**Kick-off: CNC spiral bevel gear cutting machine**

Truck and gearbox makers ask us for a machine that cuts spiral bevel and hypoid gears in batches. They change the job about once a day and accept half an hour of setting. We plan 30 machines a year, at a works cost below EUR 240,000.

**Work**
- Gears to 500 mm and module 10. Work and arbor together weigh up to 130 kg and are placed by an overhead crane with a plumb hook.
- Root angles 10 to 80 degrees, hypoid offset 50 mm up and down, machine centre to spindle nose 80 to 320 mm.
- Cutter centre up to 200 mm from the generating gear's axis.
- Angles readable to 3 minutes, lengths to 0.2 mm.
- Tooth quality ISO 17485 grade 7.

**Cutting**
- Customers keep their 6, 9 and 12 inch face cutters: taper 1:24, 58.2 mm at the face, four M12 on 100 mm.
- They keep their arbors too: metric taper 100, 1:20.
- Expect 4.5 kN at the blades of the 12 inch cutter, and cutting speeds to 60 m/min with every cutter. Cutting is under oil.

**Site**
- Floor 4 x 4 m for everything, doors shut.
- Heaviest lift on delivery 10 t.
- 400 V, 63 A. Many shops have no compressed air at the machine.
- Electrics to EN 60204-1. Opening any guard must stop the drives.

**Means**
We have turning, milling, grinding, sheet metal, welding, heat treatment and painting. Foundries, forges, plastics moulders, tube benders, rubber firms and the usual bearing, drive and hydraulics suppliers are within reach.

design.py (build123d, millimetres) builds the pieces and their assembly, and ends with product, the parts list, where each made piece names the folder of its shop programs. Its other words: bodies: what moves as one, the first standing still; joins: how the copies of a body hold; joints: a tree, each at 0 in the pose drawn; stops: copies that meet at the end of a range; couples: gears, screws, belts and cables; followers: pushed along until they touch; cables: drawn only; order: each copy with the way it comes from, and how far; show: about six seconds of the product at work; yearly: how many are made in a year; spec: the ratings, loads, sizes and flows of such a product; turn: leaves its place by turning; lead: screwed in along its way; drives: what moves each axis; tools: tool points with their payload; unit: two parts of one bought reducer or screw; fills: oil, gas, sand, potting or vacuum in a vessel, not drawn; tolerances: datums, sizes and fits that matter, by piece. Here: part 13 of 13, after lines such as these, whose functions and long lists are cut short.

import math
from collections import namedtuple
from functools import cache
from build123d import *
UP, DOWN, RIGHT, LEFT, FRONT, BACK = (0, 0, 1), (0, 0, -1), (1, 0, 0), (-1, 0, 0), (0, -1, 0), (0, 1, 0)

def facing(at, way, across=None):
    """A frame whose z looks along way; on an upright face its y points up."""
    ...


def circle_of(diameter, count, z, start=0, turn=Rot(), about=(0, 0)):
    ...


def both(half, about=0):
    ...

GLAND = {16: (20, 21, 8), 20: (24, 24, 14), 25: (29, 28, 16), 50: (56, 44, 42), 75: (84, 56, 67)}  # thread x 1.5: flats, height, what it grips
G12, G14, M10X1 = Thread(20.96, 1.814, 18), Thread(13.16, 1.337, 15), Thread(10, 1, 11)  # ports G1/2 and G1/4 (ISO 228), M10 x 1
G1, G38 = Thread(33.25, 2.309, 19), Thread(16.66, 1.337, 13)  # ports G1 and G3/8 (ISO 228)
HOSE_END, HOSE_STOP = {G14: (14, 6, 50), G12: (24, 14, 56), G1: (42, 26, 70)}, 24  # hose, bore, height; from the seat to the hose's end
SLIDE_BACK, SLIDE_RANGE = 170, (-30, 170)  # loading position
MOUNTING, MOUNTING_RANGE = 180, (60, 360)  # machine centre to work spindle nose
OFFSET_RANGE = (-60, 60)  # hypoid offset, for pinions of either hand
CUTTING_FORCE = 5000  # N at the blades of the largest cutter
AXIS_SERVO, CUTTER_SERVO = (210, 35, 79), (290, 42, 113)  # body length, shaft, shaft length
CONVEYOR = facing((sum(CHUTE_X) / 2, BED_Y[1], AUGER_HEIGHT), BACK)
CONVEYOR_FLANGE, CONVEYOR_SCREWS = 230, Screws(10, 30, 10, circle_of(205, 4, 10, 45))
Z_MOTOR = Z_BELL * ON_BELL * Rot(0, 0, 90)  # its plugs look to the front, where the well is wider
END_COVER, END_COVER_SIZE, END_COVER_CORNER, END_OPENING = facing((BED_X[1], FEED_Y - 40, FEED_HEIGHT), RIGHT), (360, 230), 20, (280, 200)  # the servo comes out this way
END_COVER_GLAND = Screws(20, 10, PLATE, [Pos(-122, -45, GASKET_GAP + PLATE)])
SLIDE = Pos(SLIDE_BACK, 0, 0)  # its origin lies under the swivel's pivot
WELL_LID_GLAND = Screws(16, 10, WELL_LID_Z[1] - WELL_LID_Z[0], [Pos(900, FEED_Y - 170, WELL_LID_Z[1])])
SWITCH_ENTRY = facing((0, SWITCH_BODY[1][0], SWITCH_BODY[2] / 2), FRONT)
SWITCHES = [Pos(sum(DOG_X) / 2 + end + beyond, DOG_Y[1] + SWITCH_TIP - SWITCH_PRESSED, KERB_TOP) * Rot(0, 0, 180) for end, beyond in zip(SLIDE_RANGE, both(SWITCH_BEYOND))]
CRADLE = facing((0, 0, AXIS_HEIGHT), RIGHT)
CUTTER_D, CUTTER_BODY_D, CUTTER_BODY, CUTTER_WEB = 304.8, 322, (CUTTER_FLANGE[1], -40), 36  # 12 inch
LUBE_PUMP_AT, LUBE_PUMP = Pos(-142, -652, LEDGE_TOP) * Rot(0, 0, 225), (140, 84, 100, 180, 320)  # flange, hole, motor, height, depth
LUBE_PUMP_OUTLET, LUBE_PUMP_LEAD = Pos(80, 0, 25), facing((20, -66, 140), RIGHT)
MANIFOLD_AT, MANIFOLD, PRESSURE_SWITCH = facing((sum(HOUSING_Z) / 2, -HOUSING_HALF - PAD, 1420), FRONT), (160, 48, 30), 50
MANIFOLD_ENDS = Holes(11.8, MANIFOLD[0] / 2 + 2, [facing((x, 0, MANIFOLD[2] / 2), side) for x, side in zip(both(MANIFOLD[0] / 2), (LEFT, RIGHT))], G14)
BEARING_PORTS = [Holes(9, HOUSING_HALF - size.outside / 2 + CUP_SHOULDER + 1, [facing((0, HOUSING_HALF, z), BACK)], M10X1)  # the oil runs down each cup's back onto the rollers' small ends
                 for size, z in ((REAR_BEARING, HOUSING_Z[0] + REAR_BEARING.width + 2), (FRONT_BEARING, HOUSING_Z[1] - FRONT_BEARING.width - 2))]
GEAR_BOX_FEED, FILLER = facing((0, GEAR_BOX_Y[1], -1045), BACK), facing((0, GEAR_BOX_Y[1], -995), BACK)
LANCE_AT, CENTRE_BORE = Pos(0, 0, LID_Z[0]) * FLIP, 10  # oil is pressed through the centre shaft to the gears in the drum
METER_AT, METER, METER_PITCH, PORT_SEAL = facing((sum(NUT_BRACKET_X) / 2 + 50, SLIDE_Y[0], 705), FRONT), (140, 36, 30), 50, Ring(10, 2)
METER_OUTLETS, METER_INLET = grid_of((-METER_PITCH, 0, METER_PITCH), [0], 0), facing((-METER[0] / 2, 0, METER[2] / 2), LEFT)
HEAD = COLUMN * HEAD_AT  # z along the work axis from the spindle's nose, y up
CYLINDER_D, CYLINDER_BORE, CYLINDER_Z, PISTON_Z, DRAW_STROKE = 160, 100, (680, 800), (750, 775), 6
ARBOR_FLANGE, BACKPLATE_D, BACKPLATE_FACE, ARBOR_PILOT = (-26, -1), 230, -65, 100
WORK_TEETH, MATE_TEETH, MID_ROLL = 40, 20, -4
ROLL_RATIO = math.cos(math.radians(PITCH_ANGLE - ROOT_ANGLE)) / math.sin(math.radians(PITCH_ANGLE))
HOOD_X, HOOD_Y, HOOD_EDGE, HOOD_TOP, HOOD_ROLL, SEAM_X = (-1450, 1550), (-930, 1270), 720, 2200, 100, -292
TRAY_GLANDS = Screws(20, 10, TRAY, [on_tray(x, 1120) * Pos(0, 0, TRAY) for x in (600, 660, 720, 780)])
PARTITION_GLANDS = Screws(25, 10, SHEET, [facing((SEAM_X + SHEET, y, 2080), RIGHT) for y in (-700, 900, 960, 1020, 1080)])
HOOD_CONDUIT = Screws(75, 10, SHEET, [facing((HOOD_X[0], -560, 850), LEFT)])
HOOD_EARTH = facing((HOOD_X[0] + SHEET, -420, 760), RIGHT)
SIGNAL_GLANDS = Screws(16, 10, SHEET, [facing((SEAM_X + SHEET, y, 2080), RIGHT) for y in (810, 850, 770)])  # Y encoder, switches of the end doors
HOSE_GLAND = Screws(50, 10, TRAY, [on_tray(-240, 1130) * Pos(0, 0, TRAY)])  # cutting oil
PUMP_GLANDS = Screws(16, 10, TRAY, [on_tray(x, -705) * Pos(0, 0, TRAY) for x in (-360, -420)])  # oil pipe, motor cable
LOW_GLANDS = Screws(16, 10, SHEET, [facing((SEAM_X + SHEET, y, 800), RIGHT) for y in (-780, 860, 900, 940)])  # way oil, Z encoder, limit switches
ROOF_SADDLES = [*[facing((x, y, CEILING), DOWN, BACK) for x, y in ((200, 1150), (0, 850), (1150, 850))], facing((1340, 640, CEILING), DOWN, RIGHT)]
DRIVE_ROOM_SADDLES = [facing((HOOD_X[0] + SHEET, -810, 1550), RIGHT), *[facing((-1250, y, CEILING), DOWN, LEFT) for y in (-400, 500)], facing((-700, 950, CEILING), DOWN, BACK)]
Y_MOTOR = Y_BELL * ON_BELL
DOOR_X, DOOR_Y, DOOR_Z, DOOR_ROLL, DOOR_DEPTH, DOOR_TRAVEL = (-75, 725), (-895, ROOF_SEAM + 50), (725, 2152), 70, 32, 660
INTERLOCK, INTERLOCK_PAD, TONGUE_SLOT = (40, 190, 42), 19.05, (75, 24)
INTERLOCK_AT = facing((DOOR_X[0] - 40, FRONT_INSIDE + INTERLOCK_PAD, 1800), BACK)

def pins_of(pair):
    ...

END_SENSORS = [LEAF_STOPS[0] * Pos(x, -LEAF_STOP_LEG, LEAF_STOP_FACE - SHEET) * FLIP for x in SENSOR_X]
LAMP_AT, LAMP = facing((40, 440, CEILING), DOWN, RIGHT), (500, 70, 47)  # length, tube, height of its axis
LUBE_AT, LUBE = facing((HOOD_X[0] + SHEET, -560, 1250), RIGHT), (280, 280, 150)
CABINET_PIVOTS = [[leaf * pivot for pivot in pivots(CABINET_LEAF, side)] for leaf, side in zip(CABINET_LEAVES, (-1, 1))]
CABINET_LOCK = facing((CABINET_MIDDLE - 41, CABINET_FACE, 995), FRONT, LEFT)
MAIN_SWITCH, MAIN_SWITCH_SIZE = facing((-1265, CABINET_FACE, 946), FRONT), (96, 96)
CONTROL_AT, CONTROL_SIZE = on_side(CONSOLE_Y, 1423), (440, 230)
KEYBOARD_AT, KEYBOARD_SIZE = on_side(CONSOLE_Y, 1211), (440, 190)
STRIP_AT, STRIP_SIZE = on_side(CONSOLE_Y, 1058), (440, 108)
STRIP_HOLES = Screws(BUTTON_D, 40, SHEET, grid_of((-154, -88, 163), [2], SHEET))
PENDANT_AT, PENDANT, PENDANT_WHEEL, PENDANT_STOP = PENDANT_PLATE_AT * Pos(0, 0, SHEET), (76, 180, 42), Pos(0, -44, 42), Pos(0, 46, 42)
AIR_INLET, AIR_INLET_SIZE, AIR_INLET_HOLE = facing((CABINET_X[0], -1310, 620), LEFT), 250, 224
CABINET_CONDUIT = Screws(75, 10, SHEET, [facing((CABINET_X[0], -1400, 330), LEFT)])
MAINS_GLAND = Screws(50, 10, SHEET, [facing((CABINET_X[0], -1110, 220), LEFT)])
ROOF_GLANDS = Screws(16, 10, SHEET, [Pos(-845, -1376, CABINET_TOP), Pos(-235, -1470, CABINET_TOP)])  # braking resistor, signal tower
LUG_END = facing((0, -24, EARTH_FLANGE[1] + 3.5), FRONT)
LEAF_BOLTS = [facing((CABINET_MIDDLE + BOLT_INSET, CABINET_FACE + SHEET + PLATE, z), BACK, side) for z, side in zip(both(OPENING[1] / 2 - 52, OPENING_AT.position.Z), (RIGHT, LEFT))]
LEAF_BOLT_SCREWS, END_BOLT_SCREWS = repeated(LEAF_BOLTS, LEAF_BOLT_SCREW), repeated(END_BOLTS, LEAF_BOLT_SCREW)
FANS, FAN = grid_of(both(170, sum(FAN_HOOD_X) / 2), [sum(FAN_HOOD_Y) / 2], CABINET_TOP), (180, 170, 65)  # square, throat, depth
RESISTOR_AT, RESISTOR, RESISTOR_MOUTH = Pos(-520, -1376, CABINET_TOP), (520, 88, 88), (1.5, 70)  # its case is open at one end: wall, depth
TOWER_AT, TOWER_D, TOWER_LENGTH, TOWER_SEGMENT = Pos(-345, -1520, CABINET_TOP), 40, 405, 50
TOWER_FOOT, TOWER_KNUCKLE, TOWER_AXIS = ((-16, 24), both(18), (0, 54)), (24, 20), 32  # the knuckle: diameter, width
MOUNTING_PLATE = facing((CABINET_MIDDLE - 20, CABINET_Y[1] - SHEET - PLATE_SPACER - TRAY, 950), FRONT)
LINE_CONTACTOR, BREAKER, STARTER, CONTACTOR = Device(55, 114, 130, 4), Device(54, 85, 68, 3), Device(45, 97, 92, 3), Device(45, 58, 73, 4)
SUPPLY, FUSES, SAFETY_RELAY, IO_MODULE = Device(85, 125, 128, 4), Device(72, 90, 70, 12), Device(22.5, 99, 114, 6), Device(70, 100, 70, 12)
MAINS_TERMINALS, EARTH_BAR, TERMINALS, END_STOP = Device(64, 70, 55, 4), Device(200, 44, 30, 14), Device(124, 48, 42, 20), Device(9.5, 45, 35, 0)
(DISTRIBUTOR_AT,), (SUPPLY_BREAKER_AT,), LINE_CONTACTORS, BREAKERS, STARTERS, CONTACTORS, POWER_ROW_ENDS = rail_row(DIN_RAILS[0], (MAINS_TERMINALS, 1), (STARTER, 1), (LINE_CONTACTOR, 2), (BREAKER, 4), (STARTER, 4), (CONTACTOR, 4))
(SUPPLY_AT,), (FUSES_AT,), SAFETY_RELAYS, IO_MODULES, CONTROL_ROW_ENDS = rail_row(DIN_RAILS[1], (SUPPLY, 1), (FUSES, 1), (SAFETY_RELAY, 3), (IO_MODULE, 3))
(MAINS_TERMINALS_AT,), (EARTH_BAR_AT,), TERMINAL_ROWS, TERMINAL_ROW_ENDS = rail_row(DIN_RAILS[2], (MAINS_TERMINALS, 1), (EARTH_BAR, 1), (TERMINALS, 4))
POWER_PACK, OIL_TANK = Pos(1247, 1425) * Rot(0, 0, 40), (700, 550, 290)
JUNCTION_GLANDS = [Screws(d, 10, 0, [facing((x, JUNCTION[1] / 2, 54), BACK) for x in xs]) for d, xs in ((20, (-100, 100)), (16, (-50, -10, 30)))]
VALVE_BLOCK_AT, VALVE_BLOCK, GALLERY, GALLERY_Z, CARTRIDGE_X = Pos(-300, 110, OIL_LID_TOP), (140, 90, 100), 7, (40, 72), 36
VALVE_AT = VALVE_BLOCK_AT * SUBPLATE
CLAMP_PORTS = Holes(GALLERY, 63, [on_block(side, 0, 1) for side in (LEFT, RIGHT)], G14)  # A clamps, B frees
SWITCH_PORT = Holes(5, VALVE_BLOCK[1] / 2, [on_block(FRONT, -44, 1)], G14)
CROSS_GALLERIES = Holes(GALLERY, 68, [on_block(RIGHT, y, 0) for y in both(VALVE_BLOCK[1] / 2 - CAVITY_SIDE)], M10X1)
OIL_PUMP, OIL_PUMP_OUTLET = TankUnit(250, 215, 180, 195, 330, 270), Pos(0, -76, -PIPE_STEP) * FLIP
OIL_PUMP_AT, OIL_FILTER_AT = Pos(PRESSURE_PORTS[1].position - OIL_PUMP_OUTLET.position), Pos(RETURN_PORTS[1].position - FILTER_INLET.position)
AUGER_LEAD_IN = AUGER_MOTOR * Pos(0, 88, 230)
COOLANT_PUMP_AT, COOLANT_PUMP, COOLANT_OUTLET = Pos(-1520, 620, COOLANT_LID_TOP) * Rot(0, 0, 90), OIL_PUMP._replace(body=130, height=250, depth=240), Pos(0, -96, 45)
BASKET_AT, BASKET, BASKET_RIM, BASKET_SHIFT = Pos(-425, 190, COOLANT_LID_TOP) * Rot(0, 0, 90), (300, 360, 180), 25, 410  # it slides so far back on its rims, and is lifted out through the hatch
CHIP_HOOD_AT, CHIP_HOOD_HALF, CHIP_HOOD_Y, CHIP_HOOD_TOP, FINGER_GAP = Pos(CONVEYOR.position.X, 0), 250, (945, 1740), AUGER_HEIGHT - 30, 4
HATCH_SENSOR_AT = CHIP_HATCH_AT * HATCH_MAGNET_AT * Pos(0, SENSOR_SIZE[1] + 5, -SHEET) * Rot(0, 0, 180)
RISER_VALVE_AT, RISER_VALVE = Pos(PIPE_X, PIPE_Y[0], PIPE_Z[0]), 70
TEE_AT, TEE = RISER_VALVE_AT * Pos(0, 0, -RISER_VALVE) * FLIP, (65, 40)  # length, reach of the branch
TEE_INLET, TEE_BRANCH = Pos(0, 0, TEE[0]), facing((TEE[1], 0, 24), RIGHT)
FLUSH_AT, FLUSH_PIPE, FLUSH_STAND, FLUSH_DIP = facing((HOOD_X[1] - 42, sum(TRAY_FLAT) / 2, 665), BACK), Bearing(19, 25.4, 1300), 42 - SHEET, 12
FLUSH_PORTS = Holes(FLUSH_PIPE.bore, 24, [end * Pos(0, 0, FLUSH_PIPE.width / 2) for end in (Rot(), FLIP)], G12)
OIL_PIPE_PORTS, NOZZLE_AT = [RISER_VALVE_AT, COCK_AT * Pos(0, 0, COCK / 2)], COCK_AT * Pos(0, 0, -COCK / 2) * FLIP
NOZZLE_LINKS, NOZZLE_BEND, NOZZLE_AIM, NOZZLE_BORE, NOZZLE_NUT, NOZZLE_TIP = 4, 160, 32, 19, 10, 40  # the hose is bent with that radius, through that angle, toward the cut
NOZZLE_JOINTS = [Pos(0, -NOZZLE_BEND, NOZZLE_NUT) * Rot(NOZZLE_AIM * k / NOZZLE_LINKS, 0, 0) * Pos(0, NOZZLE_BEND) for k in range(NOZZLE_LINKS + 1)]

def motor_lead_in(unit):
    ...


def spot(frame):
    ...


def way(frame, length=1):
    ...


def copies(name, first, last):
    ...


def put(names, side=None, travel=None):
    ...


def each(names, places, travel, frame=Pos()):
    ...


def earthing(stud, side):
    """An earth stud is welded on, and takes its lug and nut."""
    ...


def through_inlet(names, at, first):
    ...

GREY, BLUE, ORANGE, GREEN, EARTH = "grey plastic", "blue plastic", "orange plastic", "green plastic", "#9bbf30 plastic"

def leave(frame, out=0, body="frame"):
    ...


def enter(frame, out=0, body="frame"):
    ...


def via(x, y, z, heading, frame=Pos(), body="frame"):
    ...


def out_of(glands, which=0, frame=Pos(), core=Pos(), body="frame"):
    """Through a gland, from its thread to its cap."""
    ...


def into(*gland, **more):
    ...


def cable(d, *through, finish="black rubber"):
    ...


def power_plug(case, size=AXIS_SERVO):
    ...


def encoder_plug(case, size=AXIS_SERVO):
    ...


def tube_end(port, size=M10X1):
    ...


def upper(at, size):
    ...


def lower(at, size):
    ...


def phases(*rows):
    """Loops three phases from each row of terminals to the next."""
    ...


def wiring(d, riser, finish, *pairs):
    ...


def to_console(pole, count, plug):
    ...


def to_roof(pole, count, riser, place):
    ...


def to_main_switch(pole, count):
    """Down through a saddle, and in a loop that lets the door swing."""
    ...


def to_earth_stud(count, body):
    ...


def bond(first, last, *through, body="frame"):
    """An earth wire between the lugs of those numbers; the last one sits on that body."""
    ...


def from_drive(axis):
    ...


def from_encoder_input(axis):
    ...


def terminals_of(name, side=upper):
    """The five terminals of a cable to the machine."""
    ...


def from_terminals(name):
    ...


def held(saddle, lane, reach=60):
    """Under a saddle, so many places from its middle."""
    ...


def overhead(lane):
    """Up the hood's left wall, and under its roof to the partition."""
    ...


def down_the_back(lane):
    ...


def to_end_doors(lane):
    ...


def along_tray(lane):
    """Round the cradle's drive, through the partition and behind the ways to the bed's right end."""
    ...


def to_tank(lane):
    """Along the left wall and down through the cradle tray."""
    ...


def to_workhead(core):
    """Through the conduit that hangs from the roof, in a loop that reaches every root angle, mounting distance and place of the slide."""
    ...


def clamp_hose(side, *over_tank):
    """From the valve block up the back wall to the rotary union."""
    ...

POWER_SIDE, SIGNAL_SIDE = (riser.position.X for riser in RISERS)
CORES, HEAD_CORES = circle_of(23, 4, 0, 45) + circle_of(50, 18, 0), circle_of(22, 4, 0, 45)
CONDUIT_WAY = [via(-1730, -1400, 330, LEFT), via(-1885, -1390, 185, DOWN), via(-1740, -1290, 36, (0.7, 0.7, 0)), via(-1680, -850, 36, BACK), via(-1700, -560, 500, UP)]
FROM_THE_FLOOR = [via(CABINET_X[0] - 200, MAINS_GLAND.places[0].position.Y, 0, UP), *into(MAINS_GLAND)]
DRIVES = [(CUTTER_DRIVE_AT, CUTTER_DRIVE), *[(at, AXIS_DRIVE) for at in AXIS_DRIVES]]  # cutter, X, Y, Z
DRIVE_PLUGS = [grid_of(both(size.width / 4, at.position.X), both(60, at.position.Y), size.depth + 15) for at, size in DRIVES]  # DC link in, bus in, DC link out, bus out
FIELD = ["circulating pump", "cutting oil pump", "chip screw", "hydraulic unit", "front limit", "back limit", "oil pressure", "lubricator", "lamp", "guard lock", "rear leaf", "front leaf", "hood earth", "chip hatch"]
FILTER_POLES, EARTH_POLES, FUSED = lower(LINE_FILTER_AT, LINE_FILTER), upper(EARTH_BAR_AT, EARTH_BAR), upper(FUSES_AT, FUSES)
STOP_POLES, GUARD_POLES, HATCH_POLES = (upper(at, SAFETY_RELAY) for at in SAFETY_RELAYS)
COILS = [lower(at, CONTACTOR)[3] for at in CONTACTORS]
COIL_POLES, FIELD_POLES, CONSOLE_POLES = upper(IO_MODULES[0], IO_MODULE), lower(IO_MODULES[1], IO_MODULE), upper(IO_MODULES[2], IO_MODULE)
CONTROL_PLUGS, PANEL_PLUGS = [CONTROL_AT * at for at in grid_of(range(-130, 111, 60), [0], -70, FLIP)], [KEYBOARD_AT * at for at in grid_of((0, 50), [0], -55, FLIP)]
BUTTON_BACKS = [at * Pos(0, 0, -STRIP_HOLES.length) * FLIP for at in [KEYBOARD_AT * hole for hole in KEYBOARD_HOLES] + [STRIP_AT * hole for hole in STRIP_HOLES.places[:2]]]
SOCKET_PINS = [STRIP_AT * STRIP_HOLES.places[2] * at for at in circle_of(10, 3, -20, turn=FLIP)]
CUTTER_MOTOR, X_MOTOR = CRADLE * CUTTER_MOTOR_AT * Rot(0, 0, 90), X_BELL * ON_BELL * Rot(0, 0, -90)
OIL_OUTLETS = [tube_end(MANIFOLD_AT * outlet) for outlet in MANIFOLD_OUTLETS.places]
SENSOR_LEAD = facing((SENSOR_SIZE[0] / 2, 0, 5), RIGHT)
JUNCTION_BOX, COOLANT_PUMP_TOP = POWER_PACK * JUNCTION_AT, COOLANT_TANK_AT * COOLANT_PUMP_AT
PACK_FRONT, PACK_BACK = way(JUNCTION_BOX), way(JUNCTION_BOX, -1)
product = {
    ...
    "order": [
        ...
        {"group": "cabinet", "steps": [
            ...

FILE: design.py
            {"group": "mounting plate", "steps": [
                put(["Mounting plate-1"]),
                put(["Cutter drive-1"], FRONT, 20),
                put(copies("Sheet screw M5", 34, 37), FRONT, 15),
                put(copies("Axis drive", 1, 3), FRONT, 20),
                put(copies("Sheet screw M5", 38, 49), FRONT, 15),
                put(copies("DIN rail", 1, 3), FRONT, 20),
                put(copies("Sheet screw M5", 50, 55), FRONT, 15),
                put(copies("Wire duct", 1, 5), FRONT, 20),
                put(copies("Sheet screw M5", 56, 65), FRONT, 15),
                put(["Line filter-1"], FRONT, 20),
                put(copies("Sheet screw M5", 66, 69), FRONT, 15),
                put(["Mains terminals-1", *copies("Line contactor", 1, 2), *copies("Breaker", 1, 4), *copies("Motor starter", 1, 5), *copies("Contactor", 1, 4)], FRONT, 20),
                put(["Power supply-1", "Fuse module-1", *copies("Safety relay", 1, 3), *copies("IO module", 1, 3)], FRONT, 20),
                put(["Mains terminals-2", "Earth bar-1", *copies("Terminal row", 1, 4)], FRONT, 20),
                put(copies("Rail end stop", 1, 6), FRONT, 20),
                put(copies("Duct cover", 1, 5), FRONT, 20),
            ]},
            put(["@mounting plate"], FRONT, 600),
            put(copies("Sheet screw M6", 83, 88), FRONT, 600),
            put(["Gland M75-2"], LEFT, 14),
            put(["Gland nut M75-2"], RIGHT, 60),
            put(["Gland M50-3"], LEFT, 14),
            put(["Gland nut M50-3"], RIGHT, 30),
            put(copies("Gland M16", 14, 15), UP, 14),
            put(copies("Gland nut M16", 14, 15), DOWN, 60),
            put(["Control-1"], way(CONTROL_AT), 100),
            put(copies("Nut M4", 13, 16), LEFT, 100),
            put(["Machine panel-1", "Key mat-1"], way(KEYBOARD_AT), 100),
            put(copies("Nut M4", 17, 20), LEFT, 100),
            put(["Stop button body-1", "Stop button head-1"], RIGHT, 45),
            put(["Key switch-1"], RIGHT, 45),
            put(copies("Override switch", 1, 2), RIGHT, 45),
            put(["Start button-1"], RIGHT, 45),
            put(["Hold button-1"], RIGHT, 45),
            {"group": "button strip", "steps": [
                put(["Button strip-1"]),
                put(["Start button-2"], RIGHT, 45),
                put(["Clamp button-1"], RIGHT, 45),
                put(["Pendant socket-1"], RIGHT, 25),
                put(copies("Lock nut M22", 2, 4), LEFT, 45),
            ]},
            put(["@button strip"], RIGHT, 50),
            put(copies("Strip screw", 1, 4), RIGHT, 13),
            put(copies("Nut M4", 21, 24), LEFT, 100),
            {"group": "pendant", "steps": [
                put(["Pendant-1", "Pendant wheel-1", "Pendant stop-1"]),
                put(copies("Pendant magnet", 1, 3), LEFT, 5),
            ]},
            put(["@pendant"], RIGHT, 20),
            {"group": "left leaf pair", "steps": [
                {"group": "right leaf", "steps": [
                    put(["Right cabinet door-1"]),
                    put(copies("Hinge bush", 5, 6), BACK, 25),
                    put(["Cabinet door strip-1"], BACK, 25),
                    put(copies("Bolt pad", 1, 2), BACK, 25),
                    *earthing(3, BACK),
                    put(["Door tape-1"], BACK, 25),
                    put(["Meeting seal-1"], LEFT, 25),
                ]},
                put(["@right leaf"]),
                {"group": "left leaf", "steps": [
                    put(["Left cabinet door-1"]),
                    put(copies("Hinge bush", 7, 8), BACK, 25),
                    *earthing(2, BACK),
                    put(["Door tape-2"], BACK, 25),
                    put(["Cabinet lock housing-1"], way(CABINET_LOCK), 25),
                    put(["Lock nut M22-5"], way(CABINET_LOCK, -1), 25),
                    put(["Cabinet lock grip-1"], way(CABINET_LOCK), 35),
                    put(["Lock cam-2"], way(CABINET_LOCK, -1), 10),
                    put(["Sheet screw M5-70"], BACK, 15),
                    put(["Main switch-1", "Main switch handle-1"], way(MAIN_SWITCH), 100),
                    put(copies("Nut M4", 25, 28), BACK, 100),
                    put(["Rating plate-1"], FRONT, 10),
                ]},
                put(["@left leaf"], LEFT, 40),
            ]},
            put(["@left leaf pair"], FRONT, 60),
            put(copies("Hinge collar", 5, 6), FRONT, 40),
            *each(copies("Hinge pin", 5, 6), pins_of(CABINET_PIVOTS[1]), 36),
            put(copies("Hinge collar", 7, 8), FRONT, 40),
            *each(copies("Hinge pin", 7, 8), pins_of(CABINET_PIVOTS[0]), 36),
            *[through_inlet([f"Leaf bolt case-{k}", f"Leaf bolt-{k}"], at, -40 * Plane(at).y_dir) for k, at in enumerate(LEAF_BOLTS, 1)],
            *[through_inlet([name], at, 15 * Plane(at).z_dir) for name, at in zip(copies("Sheet screw M5", 71, 74), LEAF_BOLT_SCREWS.places)],
            put(["Air inlet-1"], way(AIR_INLET), 100),
        ]},
        put(["@cabinet"], FRONT, 300),
        put(["Conveyor gasket-1"], BACK, 20),
        put(["Conveyor tube-1", "Chip screw-1"], BACK, 1300),
        *each(copies("Cap screw M10x30", 25, 28), CONVEYOR_SCREWS.places, 33, CONVEYOR),
        {"group": "coolant unit", "steps": [
            put(["Coolant tank-1"]),
            put(copies("Coolant tank end", 1, 2), UP, 280),
            put(["Tank weir-1"], UP, 280),
            put(["Tank boss-1"], BACK, 45),
            put(["Drain plug-7"], BACK, 45),
            put(["Oil gauge-2"], BACK, 65),
            put(copies("Nut M12", 1, 2), FRONT, 25),
            {"group": "coolant lid", "steps": [
                put(["Coolant tank lid-1"]),
                {"group": "chip hood", "steps": [
                    put(["Chip hood-1"]),
                    put(copies("Clinch stud", 11, 12), DOWN, 120),
                    put(["Chip hood front-1"], FRONT, 20),
                    put(["Chip hood back-1"], BACK, 20),
                ]},
                put(["@chip hood"], UP, 20),
                put(["Door sensor-3"], UP, 25),
                put(copies("Nut M5", 44, 45), UP, 12),
            ]},
            put(["@coolant lid"], UP, 20),
            {"group": "pump cover", "steps": [
                put(["Pump cover-1"]),
                put(copies("Weld stud", 1, 4), UP, 10),
                put(["Pump gasket-1"], UP, 30),
                put(["Coolant pump-1"], UP, 260),
                put(copies("Nut M8", 15, 18), UP, 18),
                put(["Hose end 32-1"], UP, 20),
            ]},
            put(["@pump cover"], UP, 280),
            put(copies("Sheet screw M6", 89, 96), UP, 15),
            {"group": "basket", "steps": [
                put(["Chip basket-1"]),
                put(copies("Basket end", 1, 2), UP, 190),
            ]},
            {"put": ["@basket"], "path": [[0, BASKET_SHIFT, 0], [0, 0, 450]]},
            {"group": "chip hatch", "steps": [
                put(["Chip hatch-1"]),
                put(copies("Clinch stud", 13, 14), DOWN, 45),
                put(["Door magnet-3"], UP, 25),
                put(copies("Nut M5", 46, 47), UP, 12),
                put(["Recessed pull-7"], UP, 45),
                put(copies("Nut M4", 29, 30), DOWN, 25),
            ]},
            put(["@chip hatch"], UP, 200),
            put(copies("Magnet rod", 1, 6), UP, 460),
        ]},
        put(["@coolant unit"], BACK, 700),
        {"group": "hydraulic unit", "steps": [
            put(["Oil tank-1"]),
            put(copies("Oil tank end", 1, 2), UP, 300),
            put(copies("Junction pad", 1, 2), PACK_FRONT, 60),
            put(["Tank baffle-1"], UP, 300),
            put(["Tank boss-2"], PACK_BACK, 45),
            put(["Drain plug-9"], PACK_BACK, 45),
            put(["Oil gauge-3"], PACK_BACK, 65),
            put(copies("Nut M12", 3, 4), PACK_FRONT, 25),
            put(["Oil tank gasket-1"], UP, 20),
            {"group": "pump lid", "steps": [
                put(["Oil tank lid-1"]),
                put(["Tank boss-3"], UP, 20),
                put(["Filler breather-3"], UP, 20),
                put(["Pump gasket-2", "Filter gasket-1", "Oil room gasket-2"], UP, 30),
                put(["Hydraulic pump-1"], UP, 250),
                put(copies("Cover screw", 17, 20), UP, 23),
                put(["Return filter-1"], UP, 200),
                put(copies("Cover screw", 21, 24), UP, 23),
                put(["Oil room cover-2"], UP, 30),
                put(copies("Cover screw", 25, 30), UP, 23),
                {"group": "valves", "steps": [
                    put(["Valve block-1"]),
                    *each(copies("Gallery plug", 1, 2), CROSS_GALLERIES.places, 12, POWER_PACK),
                    put(["Check cartridge-1", "Clamp pressure switch-1"], PACK_FRONT, 32),
                    put(["Pressure gauge-1"], PACK_FRONT, 20),
                    put(["Relief cartridge-1", "Tube fitting 12-3"], PACK_BACK, 32),
                    put(["Tube fitting 12-1"], DOWN, 16),
                    *each(copies("Hose end 6", 3, 4), CLAMP_PORTS.places, 16, POWER_PACK),
                    put(copies("Valve O-ring", 1, 4), UP, 10),
                    put(["Clamp valve-1"], UP, 20),
                    put(copies("Cap screw M5x50", 5, 8), UP, 53),
                ]},
                put(["@valves"], UP, 40),
                put(copies("Cover screw", 31, 34), DOWN, 23),
                put(["Tube fitting 12-2"], DOWN, 16),
                put(["Hydraulic pipe-1"], DOWN, 30),
                put(["Tube fitting 12-4"], PACK_BACK, 16),
                put(["Hydraulic pipe-2"], PACK_BACK, 26),
            ]},
            put(["@pump lid"], UP, 300),
            put(copies("Cover screw", 35, 40), UP, 23),
            put(copies("Nut M8", 19, 24), DOWN, 13),
            put(["Junction box-1"], PACK_FRONT, 60),
            put(copies("Sheet screw M5", 77, 80), PACK_FRONT, 15),
            put(copies("Gland M20", 6, 7) + copies("Gland M16", 16, 18), UP, 14),
        ]},
        put(["@hydraulic unit"], BACK, 600),
    ],
    # Housing, ring, case and hub are screwed on and clocked true; then their dowel holes are reamed through both pieces at once, and they are taken off again to be cleaned.
    "tolerances": {"together": [["Bed", "Cradle housing"], ["Cradle housing", "Front bearing ring"], ["Cradle housing", "Drive case"], ["Cradle drum", "Wheel hub"]]},
    "tools": [{"on": "Work spindle-1", "at": spot(HEAD * Pos(0, 0, BACKPLATE_FACE)), "payload_kg": 150}],
    # The drive case and the workhead hold a few litres in their baths too
    "fills": [{"in": "Oil tank-1", "of": "mineral oil", "litres": 80}, {"in": "Coolant tank-1", "of": "mineral oil", "litres": 280}, {"in": "Bed-1", "of": "mineral oil", "litres": 28}],
    # Supplies: 3 x 400 V, 63 A from the works, through mains terminals, main switch and line filter; 24 V, 20 A from the power supply, behind its own breaker, through the fuse module.
    # Two line contactors in series feed the breakers of the cutter drive (26 A) and of the X, Y and Z drives (17 A each), and the motor starters. The drives share a DC link and the braking resistor.
    # Their motor and encoder cables run in the conduit to the cradle hood; Y's go on through the partition and the hanging conduit, Z's through the bed's end cover and the well's lid.
    # Starters and contactors feed the circulating pump (0.4 A), the cutting oil pump (1 A), the chip screw (1.1 A) and, through the junction box, the hydraulic pump (4.8 A).
    # 24 V inputs, over terminals and conduit: both limit switches of Z (the back one is also its reference), the oil and clamp pressure switches and the lubricator's level switch.
    # 24 V outputs, likewise: both solenoids of the clamp valve, guard lock, lamp, lubricator; in the cabinet: contactor coils, signal tower and fans.
    # Both stop buttons go to the first safety relay, which drops the line contactors; guard lock, the switches of both end doors in series and the key switch to the second, which takes the drives' torque off.
    # The chip hatch's sensor goes to the third, whose contacts lie in the coil circuit of the chip screw's contactor; the worm gear stops the screw at once.
    # The third takes its 24 V from a safe output of the second, so that the screw also stands while the loading door or an end door is open.
    # The earth bar bonds filter, drives and supply, the cabinet and its doors, both hoods and their three doors, both trays and the bed; each motor's cable has an earth core.
    "cables": [
        # ---- mains, and 400 V in the cabinet
        cable(GLAND[50][2], *FROM_THE_FLOOR),
        cable(25, *FROM_THE_FLOOR, enter(MAINS_GLAND.places[0], -80)),
        *[cable(8, enter(MAINS_GLAND.places[0] * core, -80), enter(MOUNTING_PLATE * pole), finish=finish)
          for core, pole, finish in zip(circle_of(12, 4, 0), lower(MAINS_TERMINALS_AT, MAINS_TERMINALS), ("brown plastic", "black plastic", GREY, EARTH))],
        *[cable(8, *to_main_switch(pole, count), finish="black plastic") for count, pole in enumerate(upper(MAINS_TERMINALS_AT, MAINS_TERMINALS)[:3] + FILTER_POLES[:3])],
        *wiring(8, POWER_SIDE, "black plastic", *phases(FILTER_POLES[4:], upper(DISTRIBUTOR_AT, MAINS_TERMINALS)), *phases(lower(DISTRIBUTOR_AT, MAINS_TERMINALS), lower(LINE_CONTACTORS[0], LINE_CONTACTOR))),
        *wiring(6, POWER_SIDE, "black plastic", *phases(*[upper(at, LINE_CONTACTOR) for at in LINE_CONTACTORS]), *phases(upper(DISTRIBUTOR_AT, MAINS_TERMINALS), upper(SUPPLY_BREAKER_AT, STARTER)),
               *phases(lower(LINE_CONTACTORS[1], LINE_CONTACTOR), *[lower(at, BREAKER) for at in BREAKERS], *[lower(at, STARTER) for at in STARTERS])),
        *wiring(5, POWER_SIDE, "black plastic", *[pair for at, drive in zip(BREAKERS, DRIVES) for pair in phases(upper(at, BREAKER), lower(*drive))]),
        *wiring(3, POWER_SIDE, "black plastic", *phases(lower(SUPPLY_BREAKER_AT, STARTER), upper(SUPPLY_AT, SUPPLY)),
               *[pair for starter, at in zip(STARTERS, CONTACTORS) for pair in phases(upper(starter, STARTER), upper(at, CONTACTOR))],
               *[pair for at, name in zip(CONTACTORS, FIELD) for pair in phases(lower(at, CONTACTOR), terminals_of(name))]),
        *[cable(8, leave(MOUNTING_PLATE * first[2]), enter(MOUNTING_PLATE * last[0])) for first, last in zip(DRIVE_PLUGS, DRIVE_PLUGS[1:])],
        cable(8, *to_roof(lower(*DRIVES[0])[7], 7, POWER_SIDE, ROOF_GLANDS.places[0]), *out_of(ROOF_GLANDS), enter(RESISTOR_AT * facing((-RESISTOR[0] / 2, 0, 70), LEFT))),
        # ---- earth
        *wiring(6, POWER_SIDE, EARTH, *zip(EARTH_POLES[4:], [upper(MAINS_TERMINALS_AT, MAINS_TERMINALS)[3], FILTER_POLES[3], upper(SUPPLY_AT, SUPPLY)[3], *[lower(*drive)[3] for drive in DRIVES], terminals_of("hood earth")[2]])),
        *[cable(5, *to_earth_stud(count, body), finish=EARTH) for count, body in enumerate(("frame", "left cabinet door", "right cabinet door"))],
        cable(6, *from_terminals("hood earth"), via(-1380, -550, 760, DOWN), via(-1410, -480, 670, (-0.4, 0.9, 0)), enter(HOOD_EARTH * LUG_END), finish=EARTH),
        bond(4, 10, via(-1415, -470, 640, (0.8, -0.3, -0.5))),
        bond(11, 6, via(1070, 680, 635, RIGHT), via(1300, 690, 625, RIGHT), via(1480, 1000, 740, (0.2, 0.7, 0.7))),
        bond(5, 7, via(1470, -595, 1720, BACK), body="front end door"),
        bond(6, 8, via(1470, 940, 860, FRONT), body="rear end door"),
        bond(5, 9, via(1100, -800, 1550, LEFT), via(705, -835, 1760, (-0.2, -0.3, 0.9), body="door"), body="door"),
        # ---- 24 V and signals in the cabinet, in pairs
        *wiring(4, SIGNAL_SIDE, BLUE, *zip(lower(SUPPLY_AT, SUPPLY)[:2], lower(FUSES_AT, FUSES)), *zip(lower(FUSES_AT, FUSES)[2:], [terminals_of(name)[4] for name in ("front limit", "lamp")]),
               *zip(FUSED, [*[lower(*drive)[4] for drive in DRIVES], STOP_POLES[0], GUARD_POLES[0], *[upper(at, IO_MODULE)[0] for at in IO_MODULES]])),
        *wiring(3, SIGNAL_SIDE, BLUE, *zip(STOP_POLES[1:], [lower(at, LINE_CONTACTOR)[3] for at in LINE_CONTACTORS]), *zip(GUARD_POLES[1:], [lower(*drive)[5] for drive in DRIVES]),
               *zip(lower(SAFETY_RELAYS[1], SAFETY_RELAY)[1:], [terminals_of("guard lock")[0], *terminals_of("rear leaf")[:3:2], *terminals_of("front leaf")[1:4:2]]),
               *zip(terminals_of("rear leaf")[1:4:2], terminals_of("front leaf")[:3:2]),  # both channels run through both leaves
               *zip([lower(at, SAFETY_RELAY)[0] for at in SAFETY_RELAYS], lower(IO_MODULES[0], IO_MODULE)[4:]),
               *zip(COIL_POLES[1:], [*COILS[:2], HATCH_POLES[1], COILS[3], *[upper(at, LINE_CONTACTOR)[3] for at in LINE_CONTACTORS]]),
               (GUARD_POLES[1], HATCH_POLES[0]), (HATCH_POLES[2], COILS[2]), *zip(lower(SAFETY_RELAYS[2], SAFETY_RELAY)[1:3], terminals_of("chip hatch")),
               *zip(FIELD_POLES, [terminals_of("hydraulic unit")[4], *[terminals_of(name)[3] for name in FIELD[3:10]]])),
        *wiring(5, SIGNAL_SIDE, GREEN, *[(lower(first, IO_MODULE)[11], lower(last, IO_MODULE)[10]) for first, last in zip(IO_MODULES, IO_MODULES[1:])]),
        *[cable(5, *to_console(pole, count, plug), finish=GREY) for count, (pole, plug) in enumerate([
            *zip([STOP_POLES[3], CONSOLE_POLES[7]], SOCKET_PINS), (FUSED[10], PANEL_PLUGS[0]), *zip([FUSED[11], CONSOLE_POLES[11]], CONTROL_PLUGS),
            *zip([STOP_POLES[4], GUARD_POLES[5], *CONSOLE_POLES[1:5], STOP_POLES[5], CONSOLE_POLES[5]], BUTTON_BACKS)])],
        cable(6, leave(PANEL_PLUGS[1]), enter(CONTROL_PLUGS[3]), finish=GREEN),
        cable(5, leave(SOCKET_PINS[2]), enter(CONTROL_PLUGS[4]), finish=GREY),
        *[cable(6, leave(MOUNTING_PLATE * first[3]), enter(last), finish=GREEN) for first, last in zip(DRIVE_PLUGS, [*[MOUNTING_PLATE * plugs[1] for plugs in DRIVE_PLUGS[1:]], CONTROL_PLUGS[2]])],
        *[cable(5, *to_roof(pole, count, SIGNAL_SIDE, fan), leave(fan, 4), finish=GREY) for count, (pole, fan) in enumerate(zip(lower(FUSES_AT, FUSES)[4:], FANS))],
        cable(8, *to_roof(CONSOLE_POLES[6], 2, SIGNAL_SIDE, ROOF_GLANDS.places[1]), *out_of(ROOF_GLANDS, 1), via(-20, -22, 50, (-2, -2, 0), ROOF_GLANDS.places[1]),
              enter(TOWER_AT * facing((TOWER_FOOT[0][1], 0, TOWER_AXIS), RIGHT))),
        cable(20, leave(PENDANT_AT * facing((0, -PENDANT[1] / 2, 24), FRONT), 50), via(-92, -1335, 300, DOWN), via(-92, -1235, 88, BACK), via(-92, -1125, 260, UP), enter(STRIP_AT * STRIP_HOLES.places[2] * facing((0, 0, 27), FRONT), 75)),
        # ---- the two conduits, and the servos' cables
        cable(GLAND[75][2], *out_of(CABINET_CONDUIT), *CONDUIT_WAY, *into(HOOD_CONDUIT)),
        cable(GLAND[50][2], *to_workhead(Pos())),
        cable(16, *from_drive(0), via(-1300, -400, 1000, (0, 0.5, 0.9)), enter(power_plug(CUTTER_MOTOR, CUTTER_SERVO)), finish=ORANGE),
        cable(8, *from_encoder_input(0), via(-1340, -420, 1000, (0, 0.5, 0.9)), via(-1425, -200, 1330, (0, 0.5, 0.9)), enter(encoder_plug(CUTTER_MOTOR, CUTTER_SERVO)), finish=GREEN),
        cable(16, *from_drive(1), via(-1250, -200, 622, BACK), via(-1250, 300, 622, BACK), via(-1080, 530, 960, UP), via(-985, 535, 1065, RIGHT), enter(power_plug(X_MOTOR)), finish=ORANGE),
        cable(8, *from_encoder_input(1), via(-1280, -200, 622, BACK), via(-1280, 560, 622, BACK), via(-1120, 730, 690, RIGHT), enter(encoder_plug(X_MOTOR)), finish=GREEN),
        cable(16, *from_drive(2), *overhead(-0.5), *out_of(PARTITION_GLANDS, 1), *held(ROOF_SADDLES[1], -1.5), *to_workhead(HEAD_CORES[1]),
              via(-110, 150, 790, LEFT, HEAD, "workhead"), via(-212, 260, 790, BACK, HEAD, "workhead"), enter(power_plug(Y_MOTOR), body="workhead"), finish=ORANGE),
        cable(8, *from_encoder_input(2), *overhead(-2.5), *out_of(SIGNAL_GLANDS), *held(ROOF_SADDLES[1], -2.5), *to_workhead(HEAD_CORES[0]),
              via(-110, 135, 795, LEFT, HEAD, "workhead"), via(-228, 260, 795, BACK, HEAD, "workhead"), via(-220, 610, 730, DOWN, HEAD, "workhead"), enter(encoder_plug(Y_MOTOR), body="workhead"), finish=GREEN),
        cable(14, *from_drive(3), *overhead(2.5), *out_of(PARTITION_GLANDS, 4), *down_the_back(0.5), *into(TRAY_GLANDS), via(640, 930, 330, DOWN), via(900, 890, 14, RIGHT), via(1016, 840, 12, FRONT), via(1016, 520, 12, FRONT),
              via(1030, 280, 235, (0, -0.7, 0.7)), *into(END_COVER_GLAND, 0, END_COVER), via(925, -98, 448, (-1, 0, 0.3)), enter(power_plug(Z_MOTOR))),
        cable(8, *from_encoder_input(3), *along_tray(2), via(990, 190, 650, (-0.4, -0.9, 0)), via(920, 20, 660, (-0.3, -0.9, 0.2)), *into(WELL_LID_GLAND), via(915, -95, 540, DOWN), enter(encoder_plug(Z_MOTOR)), finish=GREEN),
        # ---- pumps, switches and lamp
        cable(8, *from_terminals("circulating pump"), via(-1200, -740, 760, RIGHT), via(-520, -720, 760, RIGHT), *into(PUMP_GLANDS, 1), via(-300, -686, 535, RIGHT), via(-240, -684, 530, RIGHT), enter(LUBE_PUMP_AT * LUBE_PUMP_LEAD)),
        cable(8, *from_terminals("cutting oil pump"), *to_tank(0), via(-1220, 1250, 460, (-0.5, 0.6, -0.6)), enter(COOLANT_PUMP_TOP * motor_lead_in(COOLANT_PUMP))),
        cable(8, *from_terminals("chip screw"), *to_tank(1), via(-850, 1280, 450, (0.9, 0.3, -0.1)), enter(CONVEYOR * AUGER_LEAD_IN)),
        cable(8, *from_terminals("chip hatch"), *to_tank(2), via(-860, 1210, 380, DOWN), via(-760, 1400, 279, (0.5, 0.9, 0)), via(-620, 1620, 300, (0.7, 0.6, 0.3)), via(-430, 1706, 376, RIGHT),
              enter(CHIP_HOOD_AT * HATCH_SENSOR_AT * SENSOR_LEAD)),
        cable(8, *from_terminals("front limit"), *along_tray(0), via(970, 411, 634, LEFT), via(720, 411, 634, LEFT), enter(SWITCHES[0] * SWITCH_ENTRY, GLAND[20][1])),
        cable(8, *from_terminals("back limit"), *along_tray(1), via(970, 398, 636, LEFT), enter(SWITCHES[1] * SWITCH_ENTRY, GLAND[20][1])),
        cable(6, *from_terminals("oil pressure"), via(-1150, -620, 1000, (0.7, 0, 0.7)), enter(MANIFOLD_AT * MANIFOLD_ENDS.places[0], PRESSURE_SWITCH)),
        cable(8, *from_terminals("lubricator"), via(-1330, -740, 1100, UP), enter(LUBE_AT * facing((-115, 90, 75), LEFT))),
        cable(10, *from_terminals("lamp"), *overhead(0.5), *out_of(PARTITION_GLANDS, 2), *held(ROOF_SADDLES[1], 2.5), via(240, 700, 2170, (0.4, -0.9, 0)), via(375, 490, 2150, FRONT), enter(LAMP_AT * facing((LAMP[0] / 2, 0, LAMP[2]), RIGHT))),
        cable(10, *from_terminals("guard lock"), via(-1240, -700, 920, (0, -0.8, 0.6)), *held(DRIVE_ROOM_SADDLES[0] * Pos(0, 0, -20), 0, 250), via(-900, -740, 2080, RIGHT), *out_of(PARTITION_GLANDS),
              via(-180, -760, 1700, DOWN), enter(INTERLOCK_AT * facing((0, -INTERLOCK[1] / 2, 21), FRONT))),
        cable(8, *from_terminals("rear leaf"), *overhead(-1.5), *out_of(SIGNAL_GLANDS, 1), *to_end_doors(0), enter(END_SENSORS[0] * SENSOR_LEAD)),
        cable(8, *from_terminals("front leaf"), *overhead(-2), *out_of(SIGNAL_GLANDS, 2), *to_end_doors(1), via(1470, 130, 1990, (0.2, -0.9, -0.4)), enter(END_SENSORS[1] * SENSOR_LEAD)),
        # ---- hydraulic unit
        cable(14, *from_terminals("hydraulic unit"), *overhead(1.5), *out_of(PARTITION_GLANDS, 3), *down_the_back(-0.5), *into(TRAY_GLANDS, 3), *into(JUNCTION_GLANDS[0], 0, JUNCTION_BOX)),
        cable(14, *out_of(JUNCTION_GLANDS[0], 1, JUNCTION_BOX), via(-165, -64, 380, UP, POWER_PACK), via(-220, -50, 435, LEFT, POWER_PACK), via(-440, 110, 479, BACK, POWER_PACK),
              enter(POWER_PACK * OIL_PUMP_AT * motor_lead_in(OIL_PUMP)), finish=GREY),
        cable(8, *out_of(JUNCTION_GLANDS[1], 0, JUNCTION_BOX), enter(POWER_PACK * VALVE_BLOCK_AT * SWITCH_PORT.places[0], PRESSURE_SWITCH), finish=GREY),
        *[cable(8, *out_of(JUNCTION_GLANDS[1], 1 + side, JUNCTION_BOX), enter(POWER_PACK * VALVE_AT * facing((x, -15, 65), FRONT)), finish=GREY) for side, x in enumerate(both(60))],
        cable(14, *clamp_hose(0)),
        cable(14, *clamp_hose(1, (-50, 110, 500, UP), (-200, 140, 620, LEFT), (-500, 150, 550, LEFT))),

        # ---- cutting oil, circulating oil and way oil
        cable(HOSE_END[G1][0], *[leave(COOLANT_PUMP_TOP * COOLANT_OUTLET, z) for z in (HOSE_STOP, HOSE_END[G1][2])], via(-930, 1410, 590, (0.87, -0.5, 0)), via(-510, 1170, 548, (0.97, -0.24, 0)), *out_of(HOSE_GLAND),
              *[enter(TEE_AT * TEE_INLET, z) for z in (HOSE_END[G1][2], HOSE_STOP)]),
        cable(HOSE_END[G12][0], *[leave(TEE_AT * TEE_BRANCH, z) for z in (HOSE_STOP, HOSE_END[G12][2])], via(420, 1200, 724, RIGHT), via(1230, 1200, 724, RIGHT), via(1490, 980, 686, (0.1, -1, -0.2)),
              *[enter(FLUSH_AT * FLUSH_PORTS.places[0], z) for z in (HOSE_END[G12][2], HOSE_STOP)]),
        cable(8, leave(tube_end(LUBE_PUMP_AT * LUBE_PUMP_OUTLET, G14)), via(-250, -706, 490, LEFT), *out_of(PUMP_GLANDS), via(-340, -589, 900, UP),
              via(-340, -589, 1370, UP), enter(tube_end(MANIFOLD_AT * MANIFOLD_ENDS.places[1], G14)), finish="copper"),
        cable(6, leave(OIL_OUTLETS[0]), via(-620, -589, 1540, LEFT), via(-1000, -520, 1400, (-0.7, 0.5, -0.5)), via(-1200, -80, 1230, BACK), enter(tube_end(CRADLE * LANCE_AT)), finish="copper"),
        cable(6, leave(OIL_OUTLETS[1]), via(-620, -580, 1680, LEFT), via(-900, -500, 1680, (-0.7, 0.7, 0)), via(-1045, -80, 1680, BACK), enter(tube_end(CRADLE * GEAR_BOX_FEED)), finish="copper"),
        *[cable(6, leave(outlet), leave(outlet, 100), via(port.places[0].position.Z, -300, 1885, BACK), via(port.places[0].position.Z, -60, 1885, BACK), enter(tube_end(CRADLE * port.places[0])), finish="copper")
          for outlet, port in zip(OIL_OUTLETS[2:], BEARING_PORTS)],
        cable(6, leave(LUBE_AT * facing((60, 90, LUBE[2] / 2 + 42.5), UP)), via(-900, -780, 900, (0.9, 0, -0.4)), *out_of(LOW_GLANDS),
              via(-110, -700, 720, (0, 0.9, -0.4)), via(-220, -560, 690, BACK), via(-120, -475, 690, RIGHT), enter(tube_end(SLIDE * METER_AT * METER_INLET), body="slide")),
    ],
    "show": [
        {"move": {"door": DOOR_TRAVEL}, "seconds": 1},
        {"move": {"slide": -SLIDE_BACK, "cutter": 180, "chip screw": 108}, "seconds": 1.2},
        {"move": {"cradle": 2 * MID_ROLL, "work": 2 * MID_ROLL * ROLL_RATIO, "cutter": 720, "chip screw": 288}, "seconds": 2, "steady": True},
        {"move": {"slide": 30 - SLIDE_BACK, "cutter": 810, "chip screw": 324}, "seconds": 0.4},
        {"move": {"cradle": 0, "work": 360 / WORK_TEETH, "cutter": 990, "chip screw": 396}, "seconds": 0.8},
        {"move": {"slide": -SLIDE_BACK, "cutter": 1170, "chip screw": 468}, "seconds": 0.8},
    ],
    "spec": {
        "grams": 9_000_000,
        "size": [None, None, HOOD_TOP],
        "volts": 400,
        "watts": 25000,
        "mates": [["Motor bell-1", "servo 180 input"], ["Swivel-1", "T-slot 18"], ["Valve block-1", "NG6 subplate"],
                  ["Work spindle-1", "metric taper 100 socket"], ["Cutter spindle-1", "face cutter nose 1:24"]],
        "flows": [{"of": "oil", "bar": 2, "in": spot(RISER_VALVE_AT * Pos(0, 0, -RISER_VALVE / 2)), "out": spot(NOZZLE_AT * NOZZLE_JOINTS[-1] * Pos(0, 0, NOZZLE_TIP / 2)),
                   "open": {"oil cock": 0}, "shut": {"oil cock": 90}, "bore": 16}],
        "work": [
            {"drive": "slide", "by": "motor", "out": "slide", "travel": SLIDE_RANGE[1] - SLIDE_RANGE[0], "newtons": CUTTING_FORCE, "rated": 15000},
            {"drive": "drawbar", "by": "fluid", "out": "drawbar", "travel": DRAW_STROKE, "newtons": 20000, "rated": 23000},
            {"drive": "column screw", "by": "hand", "out": "column", "travel": MOUNTING_RANGE[1] - MOUNTING_RANGE[0]},
            {"drive": "workhead screw", "by": "hand", "out": "workhead", "travel": OFFSET_RANGE[1] - OFFSET_RANGE[0]},
        ],
        "loads": [{"on": "Cutter body-1", "newtons": CUTTING_FORCE, "way": DOWN}, {"on": "Backplate-1", "newtons": CUTTING_FORCE, "way": UP},
                  {"joint": "cutter", "newton_metres": CUTTING_FORCE * CUTTER_D / 2000}, {"in": "Valve block-1", "bar": 35}],
    },
}
